Hello,

Our flying club teaches beginners to fly by camera, in sports halls and outdoors on dry, calm days. We need a small single-cell FPV quadcopter with a guard around its propellers, about 60 a year. It should sit in the middle of the price range.

Beginners will bump walls and chairs at walking pace, and the guard has to keep the propellers off whatever they hit. They'll also set it down at up to 0.5 m/s. Ready to fly, it may weigh 160 g at most and must fit a case pocket of 190 x 170 x 60 mm.

We want 0.26 h in the air, a little under 16 minutes, at a mean draw of 35 W from one 3.7 V cell. We'd like to stay with 65 mm two-blade propellers, turning 31,000 rpm at full throttle. Full thrust should be at least 1.8 times the weight right to the end of a flight, so that a learner can catch a fall. Cells must change without tools, and our chargers have XT30 plugs.

It has to carry our digital video sets. The camera is 14 mm wide and high, with an M2 thread in each side. The video board is 30 mm square, with 3 mm holes for M2 grommets on a 25.5 mm square, and takes 3.5 W at 5 V. It needs cooling air, and we must reach the USB-C port on its left edge without opening the craft. The instructor sets the camera anywhere from 15 to 30 degrees up. Please leave room for a positioning module of 12 x 17 x 5 mm that sees the sky.

A small prototype shop will build it. It does printed plastics, light sheet work and circuit boards. It has no budget for moulds and doesn't work carbon laminate.

Regards,
The club's workshop

---

**What the flight asks for**

The flight takes 35 W x 0.26 h = 9.1 Wh. I set a mass target of 140 g, so each rotor lifts 35 g in hover. The mean current is 35 / 3.7 = 9.5 A.

Touchdown at 0.5 m/s brings 0.5 x 0.14 x 0.5² = 17.5 mJ, or 4.4 mJ a foot. A bump at 1.4 m/s brings 137 mJ, far more than a light ring can absorb before it touches the blade.

**Choices that set the layout**

| Question | Chosen | Rejected, and why |
|---|---|---|
| Energy | 18650 cell, 3.0 Ah, 11.1 Wh, 46 g | High-rate pouch at about 150 Wh/kg: 74 g for the same energy, so 168 g in all |
| Rotor side | Motors hang under the arms | Motors on top: thrust pulls a pressed-on propeller off its shaft, and the wash strikes the arms |
| Rotor spacing | 94 mm across, 72 mm lengthwise | 72 mm square: each propeller's edge comes within 3.5 mm of the centre line, so a cell 9.4 mm in radius hangs in the wash |
| Guard | Four rings joined to each other, no struts | Struts across each ring: stiffer, but they stand in the air stream; the bumps call for some after all |
| Frame plate | 1.5 mm aluminium 7075-T6 | Printed nylon: equal stiffness needs 1.5 x (71/1.7)^(1/3) = 5.2 mm, and it's no lighter |

The rings are 73 mm outside. At 72 mm spacing, front and rear rings share a wall. Across the craft, 94 - 73 = 21 mm stays free for the cell.

**Driving a 65 mm propeller directly**

A 1202.5 motor of 13,000 rpm per volt turns 13,000 x 3.2 = 41,600 rpm unloaded at 3.2 V, near the end of a flight. I estimate that full thrust takes 9,700 off, which leaves 31,900; the flight board holds the motors to 31,000 at any voltage. A winding of 11,000 would give only 55 g a rotor at 3.2 V, or 220/141 = 1.6 times the weight. The chosen one gives 0.73 mN m per ampere: 2.6 mN m lasting at 3.5 A and 4.3 at 5.9 A.

I estimate hover at 2.1 mN m and full thrust at 70 g. Thrust and torque both rise with speed squared, so full thrust takes 2.1 x 70/35 = 4.2 mN m. That is for bursts only. Four motors then draw about 20 A, and 20 x 3.7/3.2 = 23 A at the end of a flight; the cell is rated 30 A and XT30 plugs take 30 A briefly, but the flight board's heat limits how long such a burst may last. Of the motor's two 2 x 5 mm ball bearings, the lower carries the 0.7 N of thrust.

Diagonal rotors turn alike. The rear propellers have swept-back tips, so the club stocks four kinds.

**A plate that carries everything**

The trade calls this plate the carbon frame; ours is aluminium. Each arm is 6.6 mm wide at its root, with a section modulus of 6.6 x 1.5²/6 = 2.5 mm³. Thrust acts 23 mm out, so it causes 0.69 x 23 / 2.5 = 6 MPa. At 480 MPa yield, an arm stays bent from about 50 N at the motor.

Motor screws are 3.5 mm long: 1.5 in the plate and 2.0 in the 2.2 mm base, short of the windings.

**Rings 1.2 mm from the blades**

The throat radius is 33.7 mm against a blade tip of 32.5. Each ring is a channel, open below, with 0.85 mm walls and a rib every 20 degrees. It stays solid where webs and ties join it.

A strip of soft foam, 10 mm thick and 6 mm high, runs round the outer side of each pair of rings. Without it a bump would have only the 1.2 mm before the blade to stop in. The case pocket allows no thicker one: 2 x (47 + 36.5 + 10) = 187 of 190 mm.

Four pegs, 2.8 mm in 3 mm holes, centre the rings on the motors. Two hooks hold the guard while the strap is open. Each is 1.3 x 7 mm and about 11 mm long, so 0.6 mm of deflection takes 3 x 1,700 x 1.28 x 0.6 / 11³ = 3 N.

The guard also forms the cell's trough. Its flanks slope at 45 degrees, so cells of 18 to 21 mm seat in it. The strap runs over the plate, so the hooks don't carry the cell.

**Feet that squeeze**

Each rubber block is 5 mm thick and 4 mm high, about 100 N/mm stiff (42.5 mm² x 9.4 MPa / 4 mm). A craft of 160 g that lands on one foot brings it 0.5 x 0.16 x 0.5² = 20 mJ, which gives √(2 x 100 x 20) = 63 N. A block 7 mm high would get 48 N and buckle at an estimated 30 N; at 4 mm it holds 30 x (7/4)² = 92 N.

**One screw line through the hull**

Four M2 x 20 screws pass cover, video board, hull, plate and flight board. From the deck at 12 mm above the plate's top to the last nut at 7.6 below is 19.6 mm.

The video board sits just under the cover. Air enters round the camera and leaves by side gaps 38 mm long and 5.8 mm high. The hull's flange is only 4.6 mm high there, so a USB-C plug passes over it.

The camera pivots between two cheeks of its mount. Two slopes under it end the tilt at 10 and 35 degrees. A 3.6 mm hole in each side of the hull lets a screwdriver reach the pivot screws.

**How each piece is made**

At 60 a year moulds don't pay. Filament layers could split in rings this thin, so the shells and guard are sintered.

| Piece | Material | Process | What it asks of the shape |
|---|---|---|---|
| Carbon frame | aluminium 7075-T6 | drilled and routed, tumbled, anodised | flat, one set-up, rounded inside corners |
| Main frame, top cover | PA12 | powder printed on edge | 1.0 mm walls, open for powder |
| Propeller guard | PA12 | powder printed, ring axes upright | pockets open along their length |
| Camera mount | PA12 | powder printed on its side | layers run up the cheeks |
| Foot (4) | EPDM, 80 Shore A | laser-cut sheet | one flat outline |
| Flight board | FR4 | etched, placed, reflowed | 31 x 38 mm, through vias only |

Bought: motors, propellers, camera set, positioning module, cell pack, plugs, strap, foam strip, label, grommets and fasteners. Those with a listed mass come to 84 g. Of 141 g, that leaves 57 g for made pieces, standard screws and leads.

**Leads**

Three motor leads are taped under each arm and soldered to the flight board from below. That board's sockets are 2.9 mm tall in a 2.5 mm gap, so the plate is notched over them. The camera's lead dips into a well in the nose floor at steep tilt. The power plug faces 45 degrees down and aft, where two fingers reach it.

**Assembly and service**

1. Screw the motors to the plate, tape their leads and thread the open strap.
2. Press the inserts into the hull; fit camera, plug, positioning module and antenna.
3. Lay in the video board, plug in its leads, press on the cover, drive the long screws and stick on the label.
4. Set the hull on the plate and add washers and nuts.
5. Hang the flight board on the screw ends and solder it.
6. Glue in the feet, stick the foam strips round the rings, snap on the guard and press on the propellers.
7. Strap in the cell and plug it in.

Changing a cell takes only the strap and the plug.

**Check against the brief**

| Target | Verdict |
|---|---|
| 190 x 170 x 60 mm | Met: 187 x 165 x 49 with the soft rim |
| 160 g | Met as drawn: 141 g at most, leads included; to be weighed again with struts and fuse |
| 0.26 h at 35 W, one cell | To be tested; uses 9.1 of 11.1 Wh |
| 31,000 rpm | To be tested |
| Thrust 1.8 x weight to the end | To be tested: an estimated 4 x 70/141 = 2.0, down to 3.2 V, if the cell still holds that at 23 A. The 70 g at 31,000 rpm suffice for a craft of 4 x 70/1.8 = 155 g at most, and for less once struts take thrust |
| Bumps at walking pace | Missed; the ring stands between blade and wall, but an estimated 5 to 9 N bends it onto the blade, and a full bump exceeds that. Of its 10 mm the soft rim yields about 7, so at 160 g a bump still peaks at 2 x 137 x (160/140)/7 = 45 N. Struts must brace each ring against its motor's arm; their number, section and fixing have to be worked out for that load, and the foam's grade found by trial |
| Landing at 0.5 m/s | Missed on one foot until the guard is shown to bear it. The foot itself holds: 63 N against 92 N. But on a side leg the 63 N act 41 - 22.4 = 18.6 mm outside the pillars, so the rings must bear 63 x 18.6 = 1,170 N mm there. Their section has to be worked out for that, as do the hooks and strap that hold the guard's other side up against the plate |
| Tilt 15 to 30 degrees | Met: 10 to 35 |
| Video set, USB-C access, positioning module | Met for room and access: 14.4 mm between the cheeks for the camera, 31 mm between the deck studs for the board, 12.4 mm between ribs for the module. Only the cover's 1 mm of nylon lies between module and sky; its reception and the 5 V supply are to be tested |
| Cooling of the video board | To be tested |
| Tool-free cell change, XT30 | Met |
| Middle price | Open, as it's not costed: bought parts and shop hours at 60 a year have to be added up before release |

Trade-offs and remedies:

- The rings are open above and below, as is usual at this size, so fingers can reach the blades. A label on the hull's right flange, "DISARM FIRST", tells pilots to disarm the motors before anyone reaches for the craft.
- The aluminium plate can stay bent after a hard crash.
- The cell has no cut-out, because one would drop the craft in flight. The flight board only warns of low voltage, and only the 5 V supply has a fuse, so a short in the main leads goes unguarded. The pack needs a 30 A fuse. Its type has to be chosen so that it bears bursts of 23 A, and its place found in the 7 mm between the pack's plus end and the rear leg.
- The flight board overheats at a steady 15 A in still air, so full power on the bench must be brief. Hovering sends 4 x 2.1/0.73 = 11.5 A through its bridges, where the slower winding would send 9.7. When hot, it warns the pilot to land; limiting its current would take the thrust that catches a fall. Its temperature in flight and its 5 V rail are to be measured on the first craft.

The model below lacks the struts and the fuse. Release waits for both, for the guard's check under 63 N and for the costing. The craft must then be weighed again, and flight time, thrust, bumps and landings tested, also before release.

design.py (build123d, millimetres) builds the pieces and their assembly, and ends with product, the parts list, where each made piece names the folder of its shop programs. Its other words: bodies: what moves as one, the first standing still; joins: how the copies of a body hold; joints: a tree, each at 0 in the pose drawn; holds_by: the pair that keeps a setting, or hand, or load; stops: copies that meet at the end of a range; cables: drawn only; order: each copy with the way it comes from, and how far; show: about six seconds of the product at work; in_place: wound, tied or threaded where it sits; yearly: how many are made in a year; spec: the ratings, loads, sizes and flows of such a product; drives: what moves each axis; balances: it walks, flies, swims or balances. Part 1 of 2:

FILE: design.py
"""Guarded single-cell FPV quadcopter with four inverted motors and 65 mm propellers."""

import math
from functools import cache

from build123d import *


# The nose points to +y. Heights count from the top of the carbon frame; corners are those of the right half.
STAND = 35  # top of the carbon frame over the floor, which a strapped 21700 cell clears by 1.2
WALL = 1.0

# Rotors and board stack
ROTOR_X, ROTOR_Y = 47, 36
STACK = 25.5  # whoop board pattern, 25.5 x 25.5, M2
M2, M2_PITCH, M2_CLEAR = 2, 0.4, 2.4

# Carbon frame
CARBON_T = 1.5
RAIL_X, RAIL_Y = 29.4, 20.4  # corner between side rail and arm
ARM_ROOT = (13.5, 17.4)  # where the arm's outer edge meets the centre plate
PAD_CIRCLE, PAD_TURN = 9, -19.5  # motor face: 4 x M2 on a 9 mm circle
PAD_HOLE, PAD_BORE = 2.2, 4.3
LOBE_R, LOBE_APEX, VALLEY, VALLEY_R = 2.2, 10.6, 4.2, 2
PAD_NECK_IN = [(-3.4, -7.0, 8), (-0.2, -6.1, LOBE_R)]  # from the motor's axis: x, y, radius
PAD_NECK_OUT = [(-5.8, 3.6, LOBE_R), (-8.0, -1.0, 8)]
STRAP_SLOT_X, STRAP_SLOT_Y, STRAP_SLOT_R = 16.3, 11.3, 2.4
STRAP_SLOT_W = 3.7  # the guard's hooks catch on its outer edge
PEG_AT, PEG_HOLE = (22.4, 8.5), 3  # four holes that set the guard's rings to the motors
CARBON_WINDOW = (24, 10)
CARBON_NOTCH = (9.2, 10)  # half width and depth line of the notches over the board's sockets
INSIDE_R = 1.2

# Guard
THROAT_R, RING_R = 33.7, 36.5
RING_WALL, RING_POCKETS = 0.85, 18  # the rings are ribbed channels, open below
RING_JOINTS = (260, 280, 320)  # degrees from outboard toward the nose at which a front ring stays solid, for its web and tie
LIP_Z, THROAT_Z, GUARD_Z = -6.5, -10.6, -14
LIP_R = 35.6  # where the flare meets the top of the lip
FLARE = (LIP_R - THROAT_R) / (LIP_Z - THROAT_Z)
WEB_HALF, WEB_END_R, WEB_Z, WEB_BLEND = 11.6, 4, -10, 1
TIE_X, TIE_W, TIE_Z = 75.2, 2.2, -11
TIE_END, TIE_WINDOW_END, TIE_WINDOW_R = (77, 16), (73.3, 8), 1.8
TROUGH_TOP, TROUGH_WALL = -8, 1.2  # vee for cells of 18 to 21 mm
TROUGH_WINDOW, TROUGH_WINDOW_Y = (9, 16), 17
BRIDGE_HALF, BRIDGE_POCKET = 14.4, (8.6, 3)  # a box beam over each end leg seats on the main frame's belly
PILLAR_D, PEG_PLAY, PEG_LEAD = 5, 0.2, 0.3  # a pillar on each ring seats under the carbon frame, with its peg in a hole
HOOK_W, HOOK_T, HOOK_BARB, HOOK_PLAY, HOOK_LEAD = 7, 1.3, 0.6, 0.1, 1.4  # two hooks keep the guard on while the strap is open; 3 N presses one free
HOOK_BAR = (3, 3)  # width and height of the bar from pillar to pillar that a hook stands on
WING_L, WING_T = 12, 1.6  # wings that keep the strap off the flight board
SOFT_T, SOFT_H, SOFT_END = 10, 6, 120  # a foam strip round each pair of rings, which ends so many degrees from outboard

# Feet
FOOT_T, FOOT_H, FOOT_TOP, FOOT_SOLE = 5, 4, 9, 8  # stubby rubber blocks, which buckle at 92 N each
LEG_TOP, LEG_STRUT, LEG_WINDOW_H = 10, 1.6, 7.8  # open legs of the guard, as thick as the feet
TONGUE_NECK, TONGUE_HEAD, TONGUE_H, FOOT_PLAY = 3.6, 5.2, 3, 0.1  # dovetail
FOOT_REACH, FOOT_Z = 41, FOOT_H - STAND
FOOT_POINTS = [(0, FOOT_REACH), (FOOT_REACH, 0), (0, -FOOT_REACH), (-FOOT_REACH, 0)]

# Body: nose and hood
SIDE_X, CHAMFER_X, HOOD_X = 15.1, 14, 12
NOSE_BASE, NOSE_KNEE, BROW = (71.2, -8.6), (62.7, 3.5), (55.6, 7.7)  # y and height on the centre line
CHEEK_FOOT, CHEEK_KNEE, CHEEK_BROW = (65.1, -3.9), (60.6, 2.5), (55.2, 5.7)  # the same at the foot of the side chamfers
BUMPER = [(0, 73), (8.1, 73), (9.3, 74.1), (13.1, 74.1), (SIDE_X, NOSE_BASE[0])]
HOOD_END_Y, SPINE_TOP = 14, 12.9
HOOD_SLOPE = (SPINE_TOP - BROW[1]) / (BROW[0] - HOOD_END_Y)
HOOD_TAPER_Y, HOOD_NECK_Y = 37.3, 25.5
SHOULDER_X, SHOULDER_DROP, SHOULDER_CORNER = 13.7, 1.7, (8.1, 25)
WINDOW_HALF, WINDOW_FLAT = 10.7, 3.5  # camera opening, square to the camera's axis
WINDOW_LOW, WINDOW_CORNER_LOW, WINDOW_CORNER_HIGH, WINDOW_HIGH = -10.3, -6.2, 5.2, 9.5
WINDOW_ARC_R = 16
RIB_Y, RIB_H = (19, 54), 3.5  # two ribs under the hood

# Body: spine, deck and tail
SPINE_FLAT_X, SPINE_X, GROOVE_X = 3.3, 6, 6.9
DECK_Z, DECK_T = 12, 1.6
RAMP_FOOT_Y, RAMP_TOP = 21.9, (9.1, 17.2)
EAR_R = 3
DECK_X = STACK / 2 + EAR_R
DECK_EDGE = [(SHOULDER_X, RAMP_FOOT_Y), (12.9, RAMP_TOP[1]), (13.5, 15), (14.2, 10.1), (11.6, 8.6, 1.5), (11.6, -8.4, 1.5), (DECK_X, -11, EAR_R), (DECK_X, -18.2), (13.9, -28.7)]
DECK_END_OUT, DECK_END_IN_Y = (14.1, -27.1), -28
HAUNCH_Z, HAUNCH_X = 9.2, 16.3
TAIL_STEP, TAIL_EDGE, TAIL_EDGE_Y, TAIL_SKIRT = 0.7, (14.1, 8.6), -34.2, (15.6, 7.4)
TAIL = [(HAUNCH_X, -29.4), (11.9, -66), (9.1, -72.2, 3), (3.9, -74.6, 4), (0, -74.6)]
SPINE_END = [(SPINE_X, -69.6), (5.5, -69.1), (SPINE_FLAT_X, -73.5), (0, -73.5)]
SPINE_RAMP_Y, TAIL_TIP_Z = -70.2, 11.5

# Main frame
RIM_Z, RIM_W, LEDGE_Z, SEAM_Z = 7.6, 2.2, 2, 6.4
FLANGE = [(SIDE_X, 36.8), (17.1, 29), (17.1, 25.1), (24.4, 16), (24.4, -16.6), TAIL[0]]
FLANGE_TOP_X, FLANGE_H = 22.6, 4.6  # so low that a USB-C plug passes over it to the video board
LABEL = (4.5, 30, 0.2)  # on the flat of the right flange
RECESS_X, RECESS_Y = 21.6, 14  # the flange is hollow over the guard's hook
VENT_X, VENT_FRONT, VENT_REAR, VENT_R = 17.5, 19.4, -18.6, 4.5
TUB_Y = 20.2  # the tubs of nose and tail begin here, clear of the carbon
BELLY_Z, BILGE_W, BILGE_END_Y = -6.3, 3.3, 50
KEEL_Z, KEEL_X, KEEL_START, KEEL_FULL_Y = -16.6, 9, (10.6, 44.3), 55.5
KEEL_FLAT, CHIN_Z = (47, 66.5), -12.4
TRANSOM_Y, COUNTER_Z, COUNTER_END = -46.5, 1.5, (-69, 4.5)  # the tail overhangs the plug
POST_D, POST_Z, BRACKET_X, BRACKET_H = 6, 4.5, (10, 13.3), 4
INSERT_D, INSERT_L = 3, 3  # brass heat-set insert M2 in each post
DECK_STUD, DECK_STUD_Y = (2.2, 2), 15.5  # a stud beside each screw, on which the cover's deck stops
BEAM_Y, BEAM_H = 21.6, 2.4
FLOOR_GAP = (9.5, 26)  # a way for leads and air
DRIVER_HOLE = 3.6  # reaches the camera's screws
LIP_DROP, LIP_PLAY, NOSE_LIP_Y, TAIL_LIP_Y = 1.5, 0.3, (42, 50), -62  # the cover's locating lips
CATCH_BARB, CATCH_PLAY, CATCH_LAND, CATCH_LEAD = 0.5, 0.15, 0.3, 1.5  # four catches keep the cover's nose and tail on the rim
CATCH_SLOPE, CATCH_TAPER = 25, 7  # degrees: a barb's holding face, which pulls free by hand, and the back of its arm
NOSE_CATCH_Z, CATCH_MOUTH = 0, 0.6  # the nose's pair runs in over a chamfer of the ledge and catches under it
TAIL_CATCH_X, TAIL_CATCH_Y = 9.6, (-48.5, -54.5)  # the tail's pair catches in slots of the overhang's floor

# Camera (14 mm nano class: body 14 x 14, M2 side screws) and its mount
PIVOT = (0, 55, -4)
TILT, TILT_LOW, TILT_HIGH = 25, 10, 35
CAMERA_W, CAMERA_H, CAMERA_FRONT, CAMERA_BACK = 14, 14, 7.5, -8.3
LENS_D, LENS_PROUD, LENS_CUP, LENS_RING, LENS_GLASS = 11.4, 0.6, 9, 7.8, 4
CAMERA_THREAD = 3.4
CHEEK_T, PRONG_R, PRONG_AT = 1, 1.2, (6.6, 4.4)
GRIP_D, GRIP_H, GRIP_LEAD = 5.6, 0.2, 0.5  # the springy cheeks clear the camera, and the screws draw their bevelled pads against it
CHEEK_X = CAMERA_W / 2 + GRIP_H + CHEEK_T
BUTTRESS_T, BUTTRESS_TOP = 0.9, -2.8  # stiffens the cheeks
MOUNT_Y = (52.5, 63)
MOUNT_SCREW, MOUNT_PILOT, MOUNT_SCREW_CLEAR = (3.8, 60), 1.7, 2.5
KERB_Y, KERB_HALF, KERB_H = KEEL_FLAT[1], 6.9, 2
CHIN_RIB_X, CHIN_RIB_T, CHIN_RIB_TOP = 8, 1, -10.6  # two ribs from the mount up to the window's sill
WELL_HALF, WELL_Y, WELL_R = 4, 36, 1.5  # a well in the nose's floor and the guard's bridge, into which the camera's lead dips at full tilt

# Motor 1202.5, from its mounting face downward
BELL_D, BELL_BORE, BELL_RIM, BELL_END_T, MOTOR_H = 16, 13.4, 2.5, 0.9, 7.8
BASE_T, BASE_LOBE_R, TUBE_D, TUBE_L = 2.2, 1.8, 6, 6.4
STATOR_D, STATOR_H, STATOR_MID, TEETH, MAGNETS, AIR_GAP = 12, 2.5, 4.6, 9, 12, 0.15
BEARING_D, BEARING_W, BEARING_TOP = 5, 1.5, 0.9  # 682 ball bearings, 2 x 5 x 1.5
SHAFT_D, STUB_D, STUB_L, COLLAR_D, SPOKES = 2, 1.5, 4.5, 3, 5
ARM_TURN, PHASE_PITCH, TAPE_AT, TAPE_L, TAPE_W, TAPE_T = -147, 0.85, 19, 8, 6.6, 0.2  # the leads are taped under the arm

# Propeller
PROP_D, PROP_PITCH, PROP_STEEPEST, HUB_D, HUB_H = 65, 38, 28, 4.6, 4.8
BLADE = [(1.2, -1.5, 1.5), (4.6, -2.8, 2.4), (8, -3.9, 3.2), (11.5, -4.0, 3.7), (15, -3.7, 4.1), (18.5, -3.3, 4.3), (22, -2.8, 4.4), (25, -2.3, 4.5),
         (27.5, -1.9, 4.4), (29.5, -1.6, 3.9), (31, -1.4, 2.9), (32, -1.1, 1.7), (32.45, -0.6, 0.6)]  # radius, trailing edge, leading edge
REAR_BLADE = [(radius, -leading, -trailing) for radius, trailing, leading in BLADE]  # the plan of the propeller ahead, pitched the other way so that diagonal rotors turn alike
PROP_PRESS = 0.01
BLADE_T = (1.1, 0.35)  # root and tip

# Boards, on silicone grommets
BOARD_T, GROMMET_D, GROMMET_HOLE, GROMMET_H, GROMMET_SQUEEZE = 1.0, 4.4, 3, 3, 0.2
FLIGHT_BOARD, FLIGHT_BOARD_R = (31, 38), 2.5
PHASE_PAD_X, PHASE_PAD_Y = 14.1, (8.3, 5.1, 1.9)
BATTERY_PADS, ANTENNA_PAD = [(2.4, -16.8), (7.2, -16.8)], (5.6, 17.9)  # plus, minus; receiver's wire
VIDEO_SOCKET_X, GPS_SOCKET_X = -5, -5  # on the front and the rear edge
VIDEO_BOARD, SHIELD_H = 30, 1.6
VIDEO_PORT_Y = -4.3  # on the left edge
USB_SHELL, USB_MOUTH, USB_TONGUE = (8.94, 3.16, 7.35), (8.34, 2.56, 6.2), (6.69, 0.7)  # USB-C receptacle: width, height, depth
VIDEO_SHIELD = [(-14.2, 9.6), (-9.8, 9.6), (-9.8, 11), (9.8, 11), (9.8, 10.2), (14.7, 10.2), (14.7, -1.1), (9.8, -1.1), (9.8, -11), (-7.3, -11), (-7.3, 1.8), (-14.2, 1.8)]
VIDEO_CHIPS = [(12.2, -2), (-12.6, 1.1)]
VIDEO_COAX_X, VIDEO_ANTENNA_X, VIDEO_HARNESS_X = 0, 6.5, 3
SH_DEPTH, SH_H = 4.3, 2.9  # JST SH, 1.0 pitch
WASHER_T, FLAT_WASHER_T, FLAT_WASHER_D, NUT_H, BOARD_NUT_H, NUT_AF = 0.5, 0.3, 5, 1, 1.6, 4
STACK_SCREW_L, MOTOR_SCREW_L, CAMERA_SCREW_L, MOUNT_SCREW_L = 20, 3.5, 5, 6
NUT_Z = -CARBON_T - WASHER_T - NUT_H  # insert and nut clamp post and frame; the grommets lie outside that clamp
FLIGHT_Z = NUT_Z - (GROMMET_H + BOARD_T) / 2  # underside of the flight board
VIDEO_Z = POST_Z + (GROMMET_H - BOARD_T) / 2  # underside of the video board

# Supply
CELL_D, CELL_L, CELL_Y, CELL_Z = 18.4, 65, 2, -18.7  # 18650, plus end aft
BUTTON_D, PAPER_T, SLEEVE_T = 8, 0.3, 0.2  # plus terminal; fish paper round it and over both ends; shrink sleeve
TAB_T, TAB_W, TAB_L, LEAD_D = 0.3, 5, 13.4, 1.7  # nickel tabs; 20 AWG leads
PLUS_X, MINUS_X = -6.4, (CELL_D + LEAD_D) / 2  # the lead that runs along the can is the can's own pole
PACK_D, PACK_END = CELL_D + 2 * SLEEVE_T, TAB_T + PAPER_T + SLEEVE_T
CELL_FRONT, CELL_REAR = CELL_Y + CELL_L / 2, CELL_Y - CELL_L / 2
STRAP_W, STRAP_T = 10, 1
XT30_W, XT30_H, XT30_L, XT30_PITCH, XT30_NOSE, XT30_GRIP, XT30_CUP = 10.2, 5.2, 10, 5, 5, 5, 3  # XT30U
PLUG_PLAY, PLUG_PROUD = 0.2, 3
PLUG_AT, PLUG_TILT = (-63, -12), 45  # y and height of its mouth; it points down and aft, where two fingers clear tail, rings and antenna

# Tail fittings
GPS, GPS_Y, RAIL_Z = (12, 17, 5), -59, 6.2
ANTENNA_D, ANTENNA_L, ANTENNA_AT, ANTENNA_TURN = 4.6, 12, (12, -56.6, -1.4), -18
CLIP_FROM, CLIP_BORE, CLIP_MOUTH, CLIP_END_PLAY = 6, 4.3, 3.7, 0.2  # it squeezes the soft sleeve and is closed at its rear end
COAX_HOLE_X, COAX_HOLE_D = 9.5, 3

UP = (Align.CENTER, Align.CENTER, Align.MIN)
DOWN = (Align.CENTER, Align.CENTER, Align.MAX)
FAR = 100
STACK_POINTS = [(sx * STACK / 2, sy * STACK / 2) for sy in (1, -1) for sx in (-1, 1)]
CORNERS = [(-1, 1), (1, 1), (1, -1), (-1, -1)]  # front left, front right, rear right, rear left
CAMERA_PLACE = Pos(*PIVOT) * Rot(TILT, 0, 0)
ANTENNA_PLACE = Pos(*ANTENNA_AT) * Rot(0, 0, ANTENNA_TURN)
PLUG_PLACE = Pos(0, *PLUG_AT) * Rot(PLUG_TILT, 0, 0)
PEG_POINTS = [(sx * PEG_AT[0], sy * PEG_AT[1]) for sx, sy in CORNERS]


def polar(radius, angle, centre=(0, 0)):
    return centre[0] + radius * math.cos(math.radians(angle)), centre[1] + radius * math.sin(math.radians(angle))


def pad_holes(sx, sy):
    return [(sx * x, sy * y) for x, y in (polar(PAD_CIRCLE / 2, PAD_TURN + 90 * k, (ROTOR_X, ROTOR_Y)) for k in range(4))]


def by_plug(along, up=0):
    """y and height of a point so far in from the power plug's mouth, and so far off its axis."""
    return polar(up, PLUG_TILT + 90, polar(along, PLUG_TILT, PLUG_AT))


def hood_z(y):
    return BROW[1] + (BROW[0] - y) * HOOD_SLOPE


def outline(corners):
    """A face through corners (x, y) or (x, y, radius)."""
    points = [c[:2] for c in corners]
    clockwise = sum(a[0] * b[1] - b[0] * a[1] for a, b in zip(points, points[1:] + points[:1])) < 0
    with BuildSketch() as sketch:
        Polygon(*(points[::-1] if clockwise else points), align=None)
        for x, y, radius in (c for c in corners if len(c) == 3):
            fillet(sketch.vertices().sort_by_distance((x, y, 0))[0], radius)
    return sketch.sketch


def both_sides(half):
    return [*half, *((-c[0], *c[1:]) for c in reversed(half) if c[0])]


def prism(corners, plane, start, end):
    """An outline on a plane, drawn out from start to end along its normal."""
    with BuildPart() as block:
        with BuildSketch(plane.offset(start)):
            add(outline(corners))
        extrude(amount=end - start)
    return block.part


def across(y_and_z, x):
    return (x, *y_and_z)


def level(a, b):
    """The three corners of a facet that runs straight across the body through two (y, z)."""
    return across(a, 0), across(a, 1), across(b, 0)


def lengthwise(a, b):
    """The three corners of a facet that runs along the body through two (x, z)."""
    return (a[0], 0, a[1]), (a[0], 1, a[1]), (b[0], 0, b[1])


def faceted(plan, low, high, above=(), below=(), inset=0):
    """A block on a plan, trimmed from above and below by facets of three corners each; inset moves the facets in by a wall."""
    with BuildPart() as block:
        add(prism(plan, Plane.XY, low, high))
        for way, facets in ((1, above), (-1, below)):
            for a, b, c in facets:
                normal = (Vector(b) - Vector(a)).cross(Vector(c) - Vector(a)).normalized()
                split(bisect_by=Plane(a, z_dir=normal * math.copysign(1, way * normal.Z)).offset(-inset), keep=Keep.BOTTOM)
    return block.part


def inset_plan(half, wall):
    """The right half of a symmetric plan, moved in by a wall."""
    with BuildSketch() as plan:
        add(outline(both_sides([c[:2] for c in half])))
        offset(amount=-wall, kind=Kind.INTERSECTION)
    corners = sorted(((v.X, v.Y) for v in plan.vertices() if v.X > 0.01), key=lambda c: (-round(c[1], 3), c[0]))
    return [(0, corners[0][1]), *corners, (0, corners[-1][1])]


def strip(x, front, back, inner=0):
    """A rectangular plan."""
    return [(inner, front), (x, front), (x, back), (inner, back)]


# Facets of the body
SPINE_FOOT_Z = hood_z(HOOD_NECK_Y)
HOOD_NECK = (SPINE_X, HOOD_NECK_Y, SPINE_FOOT_Z)
HOOD_CORNER = (HOOD_X, HOOD_TAPER_Y, hood_z(HOOD_TAPER_Y))
SHOULDER_POINT = (*SHOULDER_CORNER, hood_z(SHOULDER_CORNER[1]) - SHOULDER_DROP)
HOOD = level(BROW, (HOOD_END_Y, SPINE_TOP))
NOSE_FACETS = [
    level(NOSE_BASE, NOSE_KNEE),
    level(NOSE_KNEE, BROW),
    HOOD,
    (across(NOSE_BASE, HOOD_X), across(NOSE_KNEE, HOOD_X), across(CHEEK_KNEE, CHAMFER_X)),
    (across(NOSE_KNEE, HOOD_X), across(BROW, HOOD_X), across(CHEEK_KNEE, CHAMFER_X)),
    (across(BROW, HOOD_X), HOOD_CORNER, across(CHEEK_BROW, CHAMFER_X)),
]
HOOD_TAPER = (HOOD_CORNER, HOOD_NECK, SHOULDER_POINT)
SHOULDER = level((BROW[0], BROW[1] - SHOULDER_DROP), (HOOD_END_Y, SPINE_TOP - SHOULDER_DROP))
DECK_RIB = (HOOD_NECK, SHOULDER_POINT, (*RAMP_TOP, DECK_Z))
RAMP = level((RAMP_FOOT_Y, hood_z(RAMP_FOOT_Y) - SHOULDER_DROP), (RAMP_TOP[1], DECK_Z))
GROOVE = lengthwise((SPINE_X, SPINE_FOOT_Z), (GROOVE_X, DECK_Z))
DECK_END = ((*DECK_END_OUT, DECK_Z), (GROOVE_X, DECK_END_IN_Y, DECK_Z), (TAIL_EDGE[0], TAIL_EDGE_Y, TAIL_EDGE[1]))
HAUNCH = lengthwise((DECK_X, HAUNCH_Z), (HAUNCH_X, SEAM_Z))
SPINE_FACETS = [HOOD, level((0, SPINE_TOP), (1, SPINE_TOP)), lengthwise((SPINE_FLAT_X, SPINE_TOP), (SPINE_X, SPINE_FOOT_Z)), level((SPINE_RAMP_Y, SPINE_TOP), (TAIL[-1][1], TAIL_TIP_Z))]
TAIL_FACETS = [lengthwise((SPINE_X, SPINE_FOOT_Z - TAIL_STEP), TAIL_EDGE), lengthwise(TAIL_EDGE, TAIL_SKIRT), HAUNCH, SPINE_FACETS[1], SPINE_FACETS[3]]
KEEL_SIDE = ((SIDE_X, KEEL_FULL_Y, BELLY_Z), (SIDE_X, NOSE_BASE[0], NOSE_BASE[1] - 2), (KEEL_X, KEEL_FULL_Y, KEEL_Z))
RIM_KNEE_Y = CHEEK_BROW[0] - (RIM_Z - CHEEK_BROW[1]) / HOOD_SLOPE
SEAM = [CHEEK_KNEE, CHEEK_BROW, (RIM_KNEE_Y, RIM_Z), (0, RIM_Z), (0, SEAM_Z), (-FAR, SEAM_Z)]  # between main frame and cover
TAIL_PLAN = [(0, VENT_REAR), (HAUNCH_X, VENT_REAR), *TAIL]
OPEN_TAIL_PLAN = [(0, 0), (HAUNCH_X, 0), *TAIL]


@cache
def above_seam():
    """All that lies on the cover's side of the seam."""
    beyond_knee = tuple(2 * k - c for k, c in zip(NOSE_KNEE, CHEEK_KNEE))
    return prism([(beyond_knee[0], FAR), beyond_knee, *SEAM, (-FAR, FAR)], Plane.YZ, -FAR, FAR)


@cache
def camera_window():
    with BuildPart() as window:
        with BuildSketch(Plane(CAMERA_PLACE * Plane.XZ.location).offset(-3)):
            with BuildLine():
                sill = ThreePointArc((-WINDOW_HALF, WINDOW_CORNER_LOW), (0, WINDOW_LOW), (WINDOW_HALF, WINDOW_CORNER_LOW))
                Line((-WINDOW_FLAT, WINDOW_HIGH), (WINDOW_FLAT, WINDOW_HIGH))
                for side in (1, -1):
                    jamb = Line(sill @ (side > 0), (side * WINDOW_HALF, WINDOW_CORNER_HIGH))
                    RadiusArc(jamb @ 1, (side * WINDOW_FLAT, WINDOW_HIGH), -side * WINDOW_ARC_R)
            make_face()
        extrude(amount=-25)
    return window.part


def hood_block(inset, back_y):
    return faceted(strip(CHAMFER_X - inset, NOSE_BASE[0], back_y), NOSE_BASE[1] - 2 * inset, SPINE_TOP, [*NOSE_FACETS, HOOD_TAPER], [KEEL_SIDE], inset)


def shoulder_block(inset):
    return faceted(strip(SHOULDER_X - inset, HOOD_TAPER_Y, VENT_FRONT), 0, SPINE_TOP, [SHOULDER], inset=inset)


def cover_catch(face, span, under, facets):
    """A tapered arm that hangs from the cover's facets. Its barb points outward, under an edge at the height given."""
    slope, taper = math.tan(math.radians(CATCH_SLOPE)), math.tan(math.radians(CATCH_TAPER))
    tip, crest = face + LIP_PLAY + CATCH_BARB, under - CATCH_PLAY - CATCH_BARB * slope
    end, back = crest - CATCH_LAND - CATCH_LEAD, face - WALL
    barb = [(face, under - CATCH_PLAY + LIP_PLAY * slope), (tip, crest), (tip, crest - CATCH_LAND), (face - LIP_PLAY, end)]
    arm = [(back, end), (back, under), (back - (SPINE_TOP - under) * taper, SPINE_TOP), (face, SPINE_TOP)]
    with BuildPart() as catch:
        add(prism([*barb, *arm], Plane.XZ, -max(span), -min(span)))
        add(faceted(strip(FAR, *span), end, FAR, facets, inset=WALL / 2), mode=Mode.INTERSECT)
    return catch.part


def make_top_cover():
    under = DECK_Z - DECK_T
    deck = [(SPINE_X, RAMP_FOOT_Y), *DECK_EDGE, (DECK_EDGE[-1][0], TAIL_EDGE_Y), (SPINE_X, TAIL_EDGE_Y)]
    tail_end = prism(strip(FAR, TAIL_LIP_Y, -FAR), Plane.XY, 0, FAR)
    with BuildPart() as cover:
        # the skin of the right half: hood, shoulder, spine, screw deck, haunch and tail
        add(hood_block(0, SHOULDER_CORNER[1]))
        add(shoulder_block(0))
        add(faceted([(0, HOOD_NECK_Y), (SPINE_X, HOOD_NECK_Y), *SPINE_END], under, FAR, SPINE_FACETS))
        add(faceted(strip(RAMP_TOP[0] + 1, HOOD_NECK_Y, RAMP_TOP[1], SPINE_X), RIM_Z, DECK_Z, [GROOVE, DECK_RIB]))
        add(faceted(deck, RIM_Z, DECK_Z, [GROOVE, RAMP, DECK_END]))
        with Locations((STACK / 2, STACK / 2, under)):
            Cylinder(EAR_R, DECK_T, align=UP)
        add(faceted(TAIL_PLAN, 0, HAUNCH_Z, [DECK_END, HAUNCH]))
        add(faceted(TAIL_PLAN, 0, FAR, TAIL_FACETS))
        # the room inside
        add(hood_block(WALL, VENT_FRONT), mode=Mode.SUBTRACT)
        add(shoulder_block(WALL), mode=Mode.SUBTRACT)
        add(prism(strip(FAR, VENT_FRONT, VENT_REAR), Plane.XY, 0, under), mode=Mode.SUBTRACT)
        add(faceted(strip(SPINE_X - WALL, HOOD_NECK_Y, SPINE_RAMP_Y + 3), 0, FAR, SPINE_FACETS, inset=WALL), mode=Mode.SUBTRACT)
        add(faceted(inset_plan(OPEN_TAIL_PLAN, WALL), 0, FAR, TAIL_FACETS, inset=WALL), mode=Mode.SUBTRACT)
        add(above_seam(), mode=Mode.INTERSECT)
        rib = [(RIB_Y[0], RIB_H), (RIB_Y[1] - RIB_H, RIB_H), (RIB_Y[1], WALL / 2), (HOOD_NECK_Y, WALL / 2), (RIB_Y[0] - 2, 2 * WALL)]
        add(prism([(y, hood_z(y) - depth) for y, depth in rib], Plane.YZ, SPINE_X - WALL, SPINE_X))
        # catches and lips that drop inside the main frame's rim
        add(cover_catch(SIDE_X - RIM_W - LIP_PLAY, NOSE_LIP_Y, NOSE_CATCH_Z, NOSE_FACETS))
        add(cover_catch(TAIL_CATCH_X, TAIL_CATCH_Y, COUNTER_Z, TAIL_FACETS))
        tail_lip = faceted(inset_plan(OPEN_TAIL_PLAN, WALL / 2), SEAM_Z, FAR, TAIL_FACETS, inset=WALL / 2) + prism(inset_plan(OPEN_TAIL_PLAN, WALL + LIP_PLAY), Plane.XY, SEAM_Z - LIP_DROP + 0.5, SEAM_Z)
        add((tail_lip & tail_end) - prism(inset_plan(OPEN_TAIL_PLAN, 2 * WALL + LIP_PLAY), Plane.XY, 0, FAR))
        with Locations(*((x, y, DECK_Z) for x, y in STACK_POINTS if x > 0)):
            Cylinder(GROMMET_D / 2, DECK_Z - POST_Z - GROMMET_H + GROMMET_SQUEEZE, align=DOWN)  # bears on the video board's grommet
            Cylinder(M2_CLEAR / 2, FAR, mode=Mode.SUBTRACT)
        mirror(about=Plane.YZ)
        add(camera_window(), mode=Mode.SUBTRACT)
    return cover.part


def hull_blocks(inset):
    """Nose tub, keel, tail tub and the overhang behind it: their outside, or with inset the room in them."""
    bilge_z = BELLY_Z + BILGE_W
    bilge = ((SIDE_X, TUB_Y, bilge_z), (SIDE_X - BILGE_W, TUB_Y, BELLY_Z), (SIDE_X, BILGE_END_Y, BELLY_Z))
    quarter = ((*TAIL[0], bilge_z), (*TAIL[1], bilge_z), (HAUNCH_X - BILGE_W, TAIL[0][1], BELLY_Z))
    keel_facets = [KEEL_SIDE, level((KEEL_START[1], BELLY_Z - 2), (KEEL_FLAT[0], KEEL_Z)), level((KEEL_FLAT[1], KEEL_Z), (BUMPER[2][1], CHIN_Z))]
    keel, tail = [*BUMPER, (SIDE_X, KEEL_FULL_Y), KEEL_START, (0, KEEL_START[1])], OPEN_TAIL_PLAN
    if inset:
        keel, tail = inset_plan([(0, NOSE_BASE[0]), *keel[4:]], inset), inset_plan(tail, inset)
    top, start = RIM_Z + inset, TUB_Y - 2 * inset
    return [
        faceted(strip(SIDE_X - inset, KEEL_FULL_Y + inset, start), BELLY_Z + inset, top, below=[bilge], inset=inset),
        faceted(keel, KEEL_Z + inset, CHEEK_FOOT[1], [level(NOSE_BASE, CHEEK_FOOT)], keel_facets, inset),
        faceted(tail, BELLY_Z + inset, top, below=[quarter], inset=inset) & prism(strip(FAR, -start, TRANSOM_Y + inset), Plane.XY, -FAR, FAR),
        faceted(tail, COUNTER_Z + inset, top, below=[level((COUNTER_END[0], COUNTER_Z), (TAIL[-1][1], COUNTER_END[1]))], inset=inset),
    ]


def plug_chute(inset):
    """The right half of the sloping platform from the transom to the power plug: its outside, or with inset the room in it."""
    half = XT30_H / 2 + PLUG_PLAY + WALL - inset
    rise = lambda corner, z: (corner[0] + (z - corner[1]) / math.tan(math.radians(PLUG_TILT)), z)
    sill, head, floor, front = by_plug(PLUG_PROUD - inset, -half), by_plug(PLUG_PROUD - inset, half), BELLY_Z + inset, TRANSOM_Y + inset
    return prism([sill, rise(sill, floor), (front, floor), (front, COUNTER_Z), rise(head, COUNTER_Z), head], Plane.YZ, 0, XT30_W / 2 + PLUG_PLAY + WALL - inset)


def make_main_frame():
    floor, keel_floor = BELLY_Z + WALL, KEEL_Z + WALL
    cheek = [CHEEK_FOOT, CHEEK_KNEE, CHEEK_BROW, (CHEEK_BROW[0], CHEEK_FOOT[1])]
    ledge = [(SIDE_X - RIM_W, RIM_Z), (SIDE_X - WALL, RIM_Z), (SIDE_X - WALL, LEDGE_Z), (SIDE_X - RIM_W, LEDGE_Z + RIM_W - WALL)]
    clip_r, clip_end = CLIP_BORE / 2 + WALL, ANTENNA_L + CLIP_END_PLAY
    clip_plane = Plane(ANTENNA_PLACE * Plane.XZ.location)
    with BuildPart() as frame:
        # the skin of the right half
        add(hull_blocks(0))
        add(prism(cheek, Plane.YZ, 0, SIDE_X))
        add(hood_block(0, CHEEK_BROW[0]))
        add(faceted([(0, FLANGE[0][1]), *FLANGE, (0, FLANGE[-1][1])], 0, FLANGE_H, [lengthwise((FLANGE_TOP_X, FLANGE_H), (FLANGE[3][0], 0))]))
        add(prism(strip(SIDE_X, TUB_Y, VENT_FRONT), Plane.XY, 0, RIM_Z))
        add(prism([(SIDE_X, SEAM_Z), (SIDE_X, RIM_Z), (CHAMFER_X, RIM_Z)], Plane.XZ, -FAR, 0), mode=Mode.SUBTRACT)
        # the room inside and the side vent
        add(hull_blocks(WALL), mode=Mode.SUBTRACT)
        add(hood_block(WALL, KEEL_FULL_Y), mode=Mode.SUBTRACT)
        add(prism([(0, VENT_FRONT), (VENT_X, VENT_FRONT, VENT_R), (VENT_X, VENT_REAR, VENT_R), (0, VENT_REAR)], Plane.XY, 0, FAR), mode=Mode.SUBTRACT)
        add(prism(strip(RECESS_X, RECESS_Y, -RECESS_Y), Plane.XY, 0, FLANGE_H - WALL), mode=Mode.SUBTRACT)
        add(prism(ledge, Plane.XZ, -KEEL_FULL_Y - WALL, -VENT_FRONT))  # the cover stands on it
        add(above_seam(), mode=Mode.SUBTRACT)
        # for the cover's catches: a keeper under the ledge, a chamfer over it and a slot in the overhang's floor
        keeper_x, keeper_y = SIDE_X - RIM_W, (NOSE_LIP_Y[0] - WALL, NOSE_LIP_Y[1] + WALL)
        add(prism(strip(SIDE_X - WALL, *keeper_y, keeper_x), Plane.XY, NOSE_CATCH_Z, LEDGE_Z + RIM_W))
        mouth = ((keeper_x + CATCH_MOUTH, *CHEEK_BROW), (keeper_x + CATCH_MOUTH, RIM_KNEE_Y, RIM_Z), (keeper_x, RIM_KNEE_Y, RIM_Z - CATCH_MOUTH))
        add(faceted(strip(SIDE_X - WALL, *keeper_y), LEDGE_Z, FAR, below=[mouth]), mode=Mode.SUBTRACT)
        slot = strip(TAIL_CATCH_X + LIP_PLAY, TAIL_CATCH_Y[0] + 2 * LIP_PLAY, TAIL_CATCH_Y[1] - 2 * LIP_PLAY, TAIL_CATCH_X - WALL - CATCH_BARB - LIP_PLAY)
        add(prism(slot, Plane.XY, COUNTER_Z, COUNTER_Z + WALL), mode=Mode.SUBTRACT)
        # cross beams, brackets, posts and deck studs on the carbon
        for way, edge, wall_x in ((1, VENT_FRONT, SIDE_X), (-1, VENT_REAR, HAUNCH_X)):
            add(prism([(0, edge), (BRACKET_X[1], edge), (wall_x, way * TUB_Y), (wall_x, way * BEAM_Y), (0, way * BEAM_Y)], Plane.XY, 0, BEAM_H))
            add(prism([(BRACKET_X[0], way * STACK / 2), (BRACKET_X[1], way * STACK / 2), (BRACKET_X[1], edge), (wall_x, way * TUB_Y), (wall_x, way * BEAM_Y), (BRACKET_X[0], way * BEAM_Y)], Plane.XY, 0, BRACKET_H))
            with Locations((STACK / 2, way * STACK / 2, 0)):
                Cylinder(POST_D / 2, POST_Z, align=UP)
                Cylinder(M2_CLEAR / 2, FAR, mode=Mode.SUBTRACT)
            with Locations((STACK / 2, way * STACK / 2, POST_Z)):
                Cylinder(INSERT_D / 2, INSERT_L, align=DOWN, mode=Mode.SUBTRACT)
            add(prism(strip(BRACKET_X[0] + DECK_STUD[0], way * DECK_STUD_Y, way * (DECK_STUD_Y + DECK_STUD[1]), BRACKET_X[0]), Plane.XY, 0, DECK_Z - DECK_T))
            add(prism([(0, 0), (FLOOR_GAP[0], 0), (FLOOR_GAP[0], way * FLOOR_GAP[1], 2), (0, way * FLOOR_GAP[1])], Plane.XY, BELLY_Z, floor), mode=Mode.SUBTRACT)
        # the well for the camera's lead, through the floor and the keel's rear wall
        add(prism([(0, WELL_Y), (WELL_HALF, WELL_Y, WELL_R), (WELL_HALF, KEEL_FLAT[0]), (0, KEEL_FLAT[0])], Plane.XY, TROUGH_TOP, floor), mode=Mode.SUBTRACT)
        # kerb and chin rib ahead of the camera mount, and the holes for its screws
        kerb_back = MOUNT_Y[1] + 0.2
        add(prism([(0, kerb_back), (KERB_HALF, kerb_back), (KERB_HALF, KERB_Y - 1), (KERB_HALF - 1, KERB_Y), (0, KERB_Y)], Plane.XY, keel_floor, keel_floor + KERB_H))
        chin_rib = [(kerb_back, KEEL_Z), (NOSE_BASE[0], KEEL_Z), (NOSE_BASE[0], CHIN_RIB_TOP), (kerb_back, keel_floor + KERB_H)]
        add(prism(chin_rib, Plane.YZ, CHIN_RIB_X, CHIN_RIB_X + CHIN_RIB_T) & hull_blocks(WALL / 2)[1])
        with Locations((*MOUNT_SCREW, KEEL_Z)):
            Cylinder(MOUNT_SCREW_CLEAR / 2, WALL, align=UP, mode=Mode.SUBTRACT)
        with BuildSketch(Plane.YZ):
            with Locations(PIVOT[1:]):
                Circle(DRIVER_HOLE / 2)
        extrude(amount=FAR, mode=Mode.SUBTRACT)
        # the plug's platform with a shoulder behind the plug, and the ribs that carry the overhang and flank the positioning module
        add(plug_chute(0))
        add(plug_chute(WALL), mode=Mode.SUBTRACT)
        with Locations(PLUG_PLACE * Pos(XT30_W / 2 + PLUG_PLAY, XT30_L, 0)):
            Box(2 * WALL, WALL, XT30_H + WALL, align=(Align.CENTER, Align.MIN, Align.CENTER))
        rail = [(TRANSOM_Y + WALL, COUNTER_Z), (TRANSOM_Y - 2, RAIL_Z), (TRANSOM_Y - 8, RAIL_Z), (GPS_Y - GPS[1] / 2 + 2, COUNTER_Z + 2 * WALL), (GPS_Y - GPS[1] / 2 + 2, COUNTER_Z)]
        add(prism(rail, Plane.YZ, GPS[0] / 2 + PLUG_PLAY, GPS[0] / 2 + PLUG_PLAY + WALL))
        mirror(about=Plane.YZ)
        add(camera_window(), mode=Mode.SUBTRACT)
        with BuildSketch(Plane.XZ.offset(-TRANSOM_Y)):  # the antenna's lead passes the transom
            with Locations((COAX_HOLE_X, ANTENNA_AT[2])):
                Circle(COAX_HOLE_D / 2)
        extrude(amount=-WALL, mode=Mode.SUBTRACT)
        with BuildSketch(clip_plane.offset(CLIP_FROM)):  # the antenna's clip, open to the side
            Circle(clip_r)
            Rectangle(clip_r, COUNTER_Z - ANTENNA_AT[2] + WALL / 2, align=(Align.MAX, Align.MIN))
            with Locations((ANTENNA_D / 3, 0)):
                Rectangle(ANTENNA_D, 2 * ANTENNA_D, align=(Align.MIN, Align.CENTER), mode=Mode.SUBTRACT)
        extrude(amount=clip_end + WALL - CLIP_FROM)
        with BuildSketch(clip_plane.offset(CLIP_FROM)):
            Circle(CLIP_BORE / 2)
            Rectangle(ANTENNA_D, CLIP_MOUTH, align=(Align.MIN, Align.CENTER))
        extrude(amount=clip_end - CLIP_FROM, mode=Mode.SUBTRACT)
    return frame.part


@cache
def carbon_outline():
    """The frame's plan without its drilled holes."""
    centre = (ROTOR_X, ROTOR_Y)
    near = lambda corners: [(ROTOR_X + x, ROTOR_Y + y, r) for x, y, r in corners]
    lobes = [(*polar(LOBE_APEX, PAD_TURN + 45 * k, centre), LOBE_R) if k % 2 == 0 else (*polar(VALLEY, PAD_TURN + 45 * k, centre), VALLEY_R) for k in range(-1, 4)]
    arm = [(RAIL_X, RAIL_Y, 2), *near(PAD_NECK_IN), *lobes, *near(PAD_NECK_OUT), (*ARM_ROOT, 2), (CARBON_NOTCH[0], ARM_ROOT[1], 1), (*CARBON_NOTCH, 2)]
    slot = [(STRAP_SLOT_X, STRAP_SLOT_Y, STRAP_SLOT_R), (STRAP_SLOT_X + STRAP_SLOT_W, STRAP_SLOT_Y, INSIDE_R)]
    with BuildSketch() as plan:
        add(outline(both_sides([*((x, -y, r) for x, y, r in reversed(arm)), *arm])))
        RectangleRounded(*CARBON_WINDOW, 2, mode=Mode.SUBTRACT)
        with PolarLocations(0, 2):
            add(outline([*slot, *((x, -y, r) for x, y, r in reversed(slot))]), mode=Mode.SUBTRACT)
    return plan.sketch


CARBON_HOLES = {PAD_HOLE: [p for sx, sy in CORNERS for p in pad_holes(sx, sy)], M2_CLEAR: STACK_POINTS, PEG_HOLE: PEG_POINTS, PAD_BORE: [(sx * ROTOR_X, sy * ROTOR_Y) for sx, sy in CORNERS]}


def make_carbon_frame():
    with BuildPart() as frame:
        with BuildSketch():
            add(carbon_outline())
            for diameter, points in CARBON_HOLES.items():
                with Locations(*points):
                    Circle(diameter / 2, mode=Mode.SUBTRACT)
        extrude(amount=-CARBON_T)
    return frame.part


def turned(corners):
    """A section (radius, height) turned about z."""
    with BuildPart() as body:
        with BuildSketch(Plane.XZ):
            add(outline(corners))
        revolve(axis=Axis.Z)
    return body.part


def guard_web():
    """Between a front and a rear ring, blended at its ends."""
    with BuildPart() as web:
        with BuildSketch(Plane.XY.offset(GUARD_Z)):
            Rectangle(2 * WEB_HALF + WEB_END_R, 2 * WEB_END_R + 1)
            with GridLocations(2 * (WEB_HALF + WEB_END_R), 0, 2, 1):
                Circle(WEB_END_R, mode=Mode.SUBTRACT)
        extrude(amount=WEB_Z - GUARD_Z)
        fillet(web.edges().group_by(Axis.Z)[-1].filter_by(GeomType.CIRCLE), WEB_BLEND)
    return web.part


def guard_leg():
    """An open leg that ends in a dovetail slot for its foot."""
    window_top = GUARD_Z - LEG_STRUT
    with BuildPart() as leg:
        with BuildSketch(Plane.XZ):
            add(outline(both_sides([(LEG_TOP / 2, GUARD_Z), (FOOT_TOP / 2, FOOT_Z)])))
            add(outline(both_sides([(LEG_TOP / 2 - LEG_STRUT, window_top, 1), (FOOT_TOP / 2 - LEG_STRUT, window_top - LEG_WINDOW_H, 1)])), mode=Mode.SUBTRACT)
            add(outline(both_sides([(TONGUE_NECK / 2 + FOOT_PLAY, FOOT_Z), (TONGUE_HEAD / 2 + FOOT_PLAY, FOOT_Z + TONGUE_H + FOOT_PLAY)])), mode=Mode.SUBTRACT)
        extrude(amount=FOOT_T / 2, both=True)
    return leg.part


def ring_pockets():
    """The hollows in the underside of all four rings; their roofs follow the flare."""
    inner, outer = THROAT_R + RING_WALL, RING_R - RING_WALL
    knee = THROAT_Z - RING_WALL / 2
    pitch, rib = 360 / RING_POCKETS, math.degrees(RING_WALL / inner)
    with BuildPart() as pocket:
        with BuildSketch(Plane.XZ.rotated((0, 0, (rib - pitch) / 2))):
            add(outline([(inner, GUARD_Z), (outer, GUARD_Z), (outer, knee + (outer - inner) / FLARE, 0.3), (inner, knee)]))
        revolve(axis=Axis.Z, revolution_arc=pitch - rib)
    with BuildPart() as pockets:
        with Locations(*(Pos(ROTOR_X, ROTOR_Y) * Rot(0, 0, k * pitch) for k in range(RING_POCKETS) if k * pitch not in RING_JOINTS)):
            add(pocket.part)
        mirror(about=Plane.YZ)
        mirror(about=Plane.XZ)
    return pockets.part

def make_propeller_guard():
    ring = turned([(0, GUARD_Z), (RING_R, GUARD_Z), (RING_R, LIP_Z, 0.8), (0, LIP_Z)])
    duct = turned([(0, GUARD_Z), (THROAT_R, GUARD_Z), (THROAT_R, THROAT_Z, 6), (LIP_R + FLARE, LIP_Z + 1), (0, LIP_Z + 1)])
    vee = CELL_Z + PACK_D / 2 * math.sqrt(2)  # apex of the flanks that touch the pack
    shell = vee + TROUGH_WALL * math.sqrt(2)
    seat_top = TROUGH_TOP - TROUGH_WALL
    end_wall = FOOT_T / 2
    peg_r, peg_top = (PEG_HOLE - PEG_PLAY) / 2, -HOOK_PLAY
    pillar = turned([(0, GUARD_Z), (PILLAR_D / 2, GUARD_Z), (PILLAR_D / 2, -CARBON_T), (peg_r, -CARBON_T), (peg_r, peg_top - PEG_LEAD), (peg_r - PEG_LEAD, peg_top), (0, peg_top)])
    catch = STRAP_SLOT_X + STRAP_SLOT_W
    face, back, land = catch - HOOK_PLAY, catch - HOOK_PLAY - HOOK_T, HOOK_PLAY + HOOK_BARB
    hook = [(back, GUARD_Z), (face, GUARD_Z), (face, HOOK_PLAY), (catch + HOOK_BARB, HOOK_PLAY), (catch + HOOK_BARB, land), (face - HOOK_PLAY, land + HOOK_LEAD), (back, land + HOOK_LEAD)]
    with BuildPart() as guard:
        with GridLocations(2 * ROTOR_X, 2 * ROTOR_Y, 2, 2):
            add(ring)
        with GridLocations(2 * ROTOR_X, 0, 2, 1):
            add(guard_web())
        with BuildSketch(Plane.XY.offset(GUARD_Z)):  # curved outer ties
            with BuildLine():
                (end_x, end_y), (window_x, window_y) = TIE_END, TIE_WINDOW_END
                ThreePointArc((end_x, -end_y), (TIE_X, 0), TIE_END)
                ThreePointArc((window_x, -window_y), (TIE_X - TIE_W, 0), TIE_WINDOW_END)
                for way in (1, -1):
                    turn = RadiusArc((window_x, way * window_y), (window_x - 1.7 * TIE_WINDOW_R, way * (window_y + 0.7 * TIE_WINDOW_R)), -way * TIE_WINDOW_R)
                    Polyline(turn @ 1, (window_x - 2 * TIE_WINDOW_R, way * (end_y + 3)), (end_x, way * (end_y + 3)), (end_x, way * end_y))
            make_face()
            mirror(about=Plane.YZ)
        extrude(amount=TIE_Z - GUARD_Z)
        # the cell's trough with its bridges and strap wings
        add(prism(both_sides([(shell - TROUGH_TOP, TROUGH_TOP), (shell - GUARD_Z, GUARD_Z)]), Plane.XZ, -FOOT_REACH - end_wall, FOOT_REACH + end_wall))
        with Locations((0, FOOT_REACH, GUARD_Z), (0, -FOOT_REACH, GUARD_Z)):
            Box(2 * BRIDGE_HALF, FOOT_T, BELLY_Z - GUARD_Z, align=UP)
        with BuildSketch(Plane.XY.offset(GUARD_Z + TROUGH_WALL)):
            with GridLocations(BRIDGE_POCKET[0] + TROUGH_WALL, 2 * FOOT_REACH, 2, 2):
                RectangleRounded(*BRIDGE_POCKET, 0.8)
        extrude(amount=FAR, mode=Mode.SUBTRACT)
        # the well for the camera's lead, in both bridges, so that the guard fits either way round
        add(prism(both_sides([(WELL_HALF, 0), (WELL_HALF, TROUGH_TOP, WELL_R)]), Plane.XZ, -FAR, FAR), mode=Mode.SUBTRACT)
        wing = [(STRAP_SLOT_X, GUARD_Z), (STRAP_SLOT_X, GUARD_Z + WING_T), (shell - GUARD_Z - 2 * WING_T, GUARD_Z + 2 * WING_T)]
        add(prism(both_sides(wing), Plane.XZ, -WING_L / 2, WING_L / 2))
        add(prism(both_sides([(vee - seat_top, seat_top), (vee - GUARD_Z, GUARD_Z)]), Plane.XZ, end_wall - FOOT_REACH, FOOT_REACH - end_wall), mode=Mode.SUBTRACT)
        with BuildSketch(Plane.XY.offset(GUARD_Z)):  # windows for air and for the flight board's set-up socket
            with GridLocations(0, 2 * TROUGH_WINDOW_Y, 1, 2):
                RectangleRounded(*TROUGH_WINDOW, 2)
        extrude(amount=FAR, mode=Mode.SUBTRACT)
        with GridLocations(2 * ROTOR_X, 2 * ROTOR_Y, 2, 2):
            add(duct, mode=Mode.SUBTRACT)
        add(ring_pockets(), mode=Mode.SUBTRACT)
        # pillars with their pegs, the hooks on their bars, and the legs
        with Locations(*PEG_POINTS):
            add(pillar)
        with PolarLocations(0, 2):
            add(prism(strip(back + HOOK_BAR[0], PEG_AT[1], -PEG_AT[1], back), Plane.XY, GUARD_Z, GUARD_Z + HOOK_BAR[1]))
            add(prism(hook, Plane.XZ, -HOOK_W / 2, HOOK_W / 2))
        with Locations(*FOOT_POINTS):
            add(guard_leg())
    return guard.part


def make_foot():
    half = [(FOOT_SOLE / 2, -FOOT_H, 1.5), (FOOT_TOP / 2, 0), (TONGUE_NECK / 2, 0), (TONGUE_HEAD / 2, TONGUE_H, 0.4)]
    with BuildPart() as foot:
        with BuildSketch():
            add(outline(both_sides(half)))
        extrude(amount=FOOT_T)
    return foot.part


def make_camera_mount():
    floor = KEEL_Z + WALL - PIVOT[2]
    back, front = (y - PIVOT[1] for y in MOUNT_Y)
    inside, outside = CHEEK_X - CHEEK_T, CHEEK_X
    half_travel = math.radians(TILT_HIGH - TILT_LOW) / 2
    ridge = polar(CAMERA_H / 2 / math.cos(half_travel), (TILT_LOW + TILT_HIGH) / 2 - 90)
    ledge = lambda y, tilt: (y, ridge[1] + (y - ridge[0]) * math.tan(math.radians(tilt)))
    tilted = lambda along, up, *radius: (*polar(up, TILT + 90, polar(along, TILT)), *radius)
    tip, edge = PRONG_AT[0] + PRONG_R, PRONG_AT[1] + PRONG_R
    cheek = [(back, floor), (front, floor), (front, ledge(front, TILT_LOW)[1] - 1), tilted(tip, -edge - 0.5, PRONG_R), tilted(tip, -PRONG_AT[1] + PRONG_R, 1), tilted(tip - 3, 0, 1.5),
             tilted(tip, PRONG_AT[1] - PRONG_R, 1), tilted(tip, edge, PRONG_R), tilted(-3.2, 3.4, 2.5)]
    with BuildPart() as mount:
        add(prism([(back, floor), (front, floor), ledge(front, TILT_LOW), ridge, ledge(back, TILT_HIGH)], Plane.YZ, 0, inside))  # its two slopes end the tilt
        add(prism(cheek, Plane.YZ, inside, outside))
        with Locations(Plane.YZ.offset(CAMERA_W / 2)):
            Cone(GRIP_D / 2 - GRIP_LEAD, GRIP_D / 2, GRIP_H, align=UP)
        add(prism([(outside, floor), (outside + BUTTRESS_T, floor + 2), (outside + BUTTRESS_T, ridge[1]), (outside, BUTTRESS_TOP)], Plane.XZ, -front + 1, -back - 1))
        with BuildSketch(Plane.YZ):
            Circle(M2_CLEAR / 2)
        extrude(amount=FAR, mode=Mode.SUBTRACT)
        with Locations((MOUNT_SCREW[0], MOUNT_SCREW[1] - PIVOT[1], floor)):
            Cylinder(MOUNT_PILOT / 2, -floor, align=UP, mode=Mode.SUBTRACT)
        mirror(about=Plane.YZ)
    return mount.part


# Bought units


def make_camera():
    """Origin on its tilt axis; it looks along +y."""
    with BuildPart() as camera:
        with BuildSketch(Plane.XZ.offset(-CAMERA_BACK)):
            RectangleRounded(CAMERA_W, CAMERA_H, 0.6)
        extrude(amount=CAMERA_BACK - CAMERA_FRONT)
        chamfer(camera.faces().sort_by(Axis.Y)[-1].edges(), 0.4)
        with BuildSketch(Plane.XZ.offset(-CAMERA_FRONT + 1.3)):  # seam of the front plate
            Rectangle(FAR, FAR)
            RectangleRounded(CAMERA_W - 0.3, CAMERA_H - 0.3, 0.5, mode=Mode.SUBTRACT)
        extrude(amount=0.15, mode=Mode.SUBTRACT)
        with BuildSketch(Plane.XZ.offset(-CAMERA_FRONT + 0.7)):  # reliefs for the case screws
            with GridLocations(CAMERA_W - 3, CAMERA_H, 2, 2):
                SlotOverall(3, 1.9, rotation=90)
        extrude(amount=4, mode=Mode.SUBTRACT)
        with BuildSketch(Plane.XZ.offset(-CAMERA_FRONT)):
            Circle(LENS_D / 2)
            Circle(LENS_RING / 2, mode=Mode.SUBTRACT)
        extrude(amount=-LENS_PROUD)
        rims = camera.faces().sort_by(Axis.Y)[-1].edges().sort_by(SortBy.RADIUS)
        chamfer(rims[0], (LENS_CUP - LENS_RING) / 2 - 0.1)
        chamfer(camera.faces().sort_by(Axis.Y)[-1].edges().sort_by(SortBy.RADIUS)[-1], 0.4)
        with Locations(Plane.YZ.offset(CAMERA_W / 2), Plane.YZ.rotated((0, 0, 180)).offset(CAMERA_W / 2)):
            Hole(M2 / 2, CAMERA_THREAD)
    return camera.part


def make_lens_ring():
    return turned([(LENS_GLASS / 2, 0), (LENS_RING / 2, 0), (LENS_RING / 2, 0.15), (LENS_GLASS / 2 + 0.4, 0.35), (LENS_GLASS / 2, 0.2)])


def make_lens_glass():
    with BuildPart() as glass:
        with BuildSketch(Plane.XZ):
            with BuildLine():
                Polyline((0, LENS_PROUD), (0, 0), (LENS_GLASS / 2, 0), (LENS_GLASS / 2, 0.2))
                TangentArc((0, LENS_PROUD), (LENS_GLASS / 2, 0.2), tangent=(1, 0))
            make_face()
        revolve(axis=Axis.Z)
    return glass.part


def make_motor_base():
    with BuildPart() as base:
        with BuildSketch():
            Circle(TUBE_D / 2 + 0.8)
            with PolarLocations(0, 2):
                SlotCenterToCenter(PAD_CIRCLE, 2 * BASE_LOBE_R)
                SlotCenterToCenter(PAD_CIRCLE, 2 * BASE_LOBE_R, rotation=90)
            with PolarLocations(PAD_CIRCLE / 2, 4):
                Circle(M2 / 2, mode=Mode.SUBTRACT)
        extrude(amount=-BASE_T)
        Cylinder(TUBE_D / 2, TUBE_L, align=DOWN)
        Cylinder(BEARING_D / 2 - 0.5, TUBE_L, align=DOWN, mode=Mode.SUBTRACT)
        Cylinder(BEARING_D / 2, BEARING_TOP + BEARING_W, align=DOWN, mode=Mode.SUBTRACT)
        with Locations((0, 0, -TUBE_L)):
            Cylinder(BEARING_D / 2, BEARING_W, align=UP, mode=Mode.SUBTRACT)
    return base.part


def make_motor_stator():
    with BuildPart() as stator:
        with BuildSketch(Plane.XY.offset(-STATOR_MID)):
            Circle(STATOR_D / 2)
            Circle(STATOR_D / 2 - 0.4, mode=Mode.SUBTRACT)
            with PolarLocations(STATOR_D / 2, TEETH, 180 / TEETH):
                Rectangle(2, 1.1, mode=Mode.SUBTRACT)
            with PolarLocations(STATOR_D / 2 - 1.5, TEETH):
                Rectangle(2.6, 1)
            Circle(TUBE_D / 2 + 0.6)
            Circle(TUBE_D / 2, mode=Mode.SUBTRACT)
        extrude(amount=STATOR_H / 2, both=True)
        with BuildSketch(Plane.YZ.offset(TUBE_D / 2 + 0.7)):
            with Locations((0, -STATOR_MID)):
                RectangleRounded(2.2, STATOR_H + 1.2, 0.6)
        coil = extrude(amount=1.7, mode=Mode.PRIVATE)
        with PolarLocations(0, TEETH):
            add(coil)
    return stator.part


def make_motor_bearing():
    return turned([(SHAFT_D / 2, 0), (BEARING_D / 2, 0), (BEARING_D / 2, BEARING_W), (SHAFT_D / 2, BEARING_W)])


def make_motor_bell():
    """Flux ring, spoked end, shaft and retaining collar."""
    with BuildPart() as bell:
        with BuildSketch(Plane.XY.offset(-MOTOR_H)):
            with BuildLine():
                CenterArc((SHAFT_D * 2, -SHAFT_D * 2), 5.4, 62, 66)
            trace(line_width=1.2)
        spoke = extrude(amount=BELL_END_T, dir=(0, 0, 1), mode=Mode.PRIVATE)
        with PolarLocations(0, SPOKES):
            add(spoke)
        add(turned([(BELL_BORE / 2, -MOTOR_H), (BELL_D / 2 - 0.6, -MOTOR_H), (BELL_D / 2, 0.6 - MOTOR_H), (BELL_D / 2, -BELL_RIM), (BELL_BORE / 2, -BELL_RIM)]))
        with Locations((0, 0, -MOTOR_H)):
            Cylinder(HUB_D / 2, BELL_END_T, align=UP)
            Cylinder(COLLAR_D / 2, MOTOR_H - TUBE_L - 0.05, align=UP)
            Cylinder(SHAFT_D / 2, MOTOR_H, align=UP)
            Cylinder(STUB_D / 2, STUB_L, align=DOWN)
        chamfer(bell.edges().group_by(Axis.Z)[0], 0.3)
        chamfer(bell.edges().group_by(Axis.Z)[-1], 0.1)
        with Locations((0, 0, 0.05 - BEARING_TOP)):
            Cylinder(COLLAR_D / 2, 0.6, align=UP)
    return bell.part


def make_motor_magnets():
    with BuildPart() as magnets:
        with BuildSketch(Plane.XY.offset(-STATOR_MID)):
            Circle(BELL_BORE / 2)
            Circle(BELL_BORE / 2 - 0.1, mode=Mode.SUBTRACT)
            with PolarLocations(BELL_BORE / 2, MAGNETS):
                Rectangle(BELL_BORE - STATOR_D - 2 * AIR_GAP, 2.4)
            Circle(BELL_BORE / 2, mode=Mode.INTERSECT)
        extrude(amount=STATOR_H / 2 + 0.2, both=True)
    return magnets.part
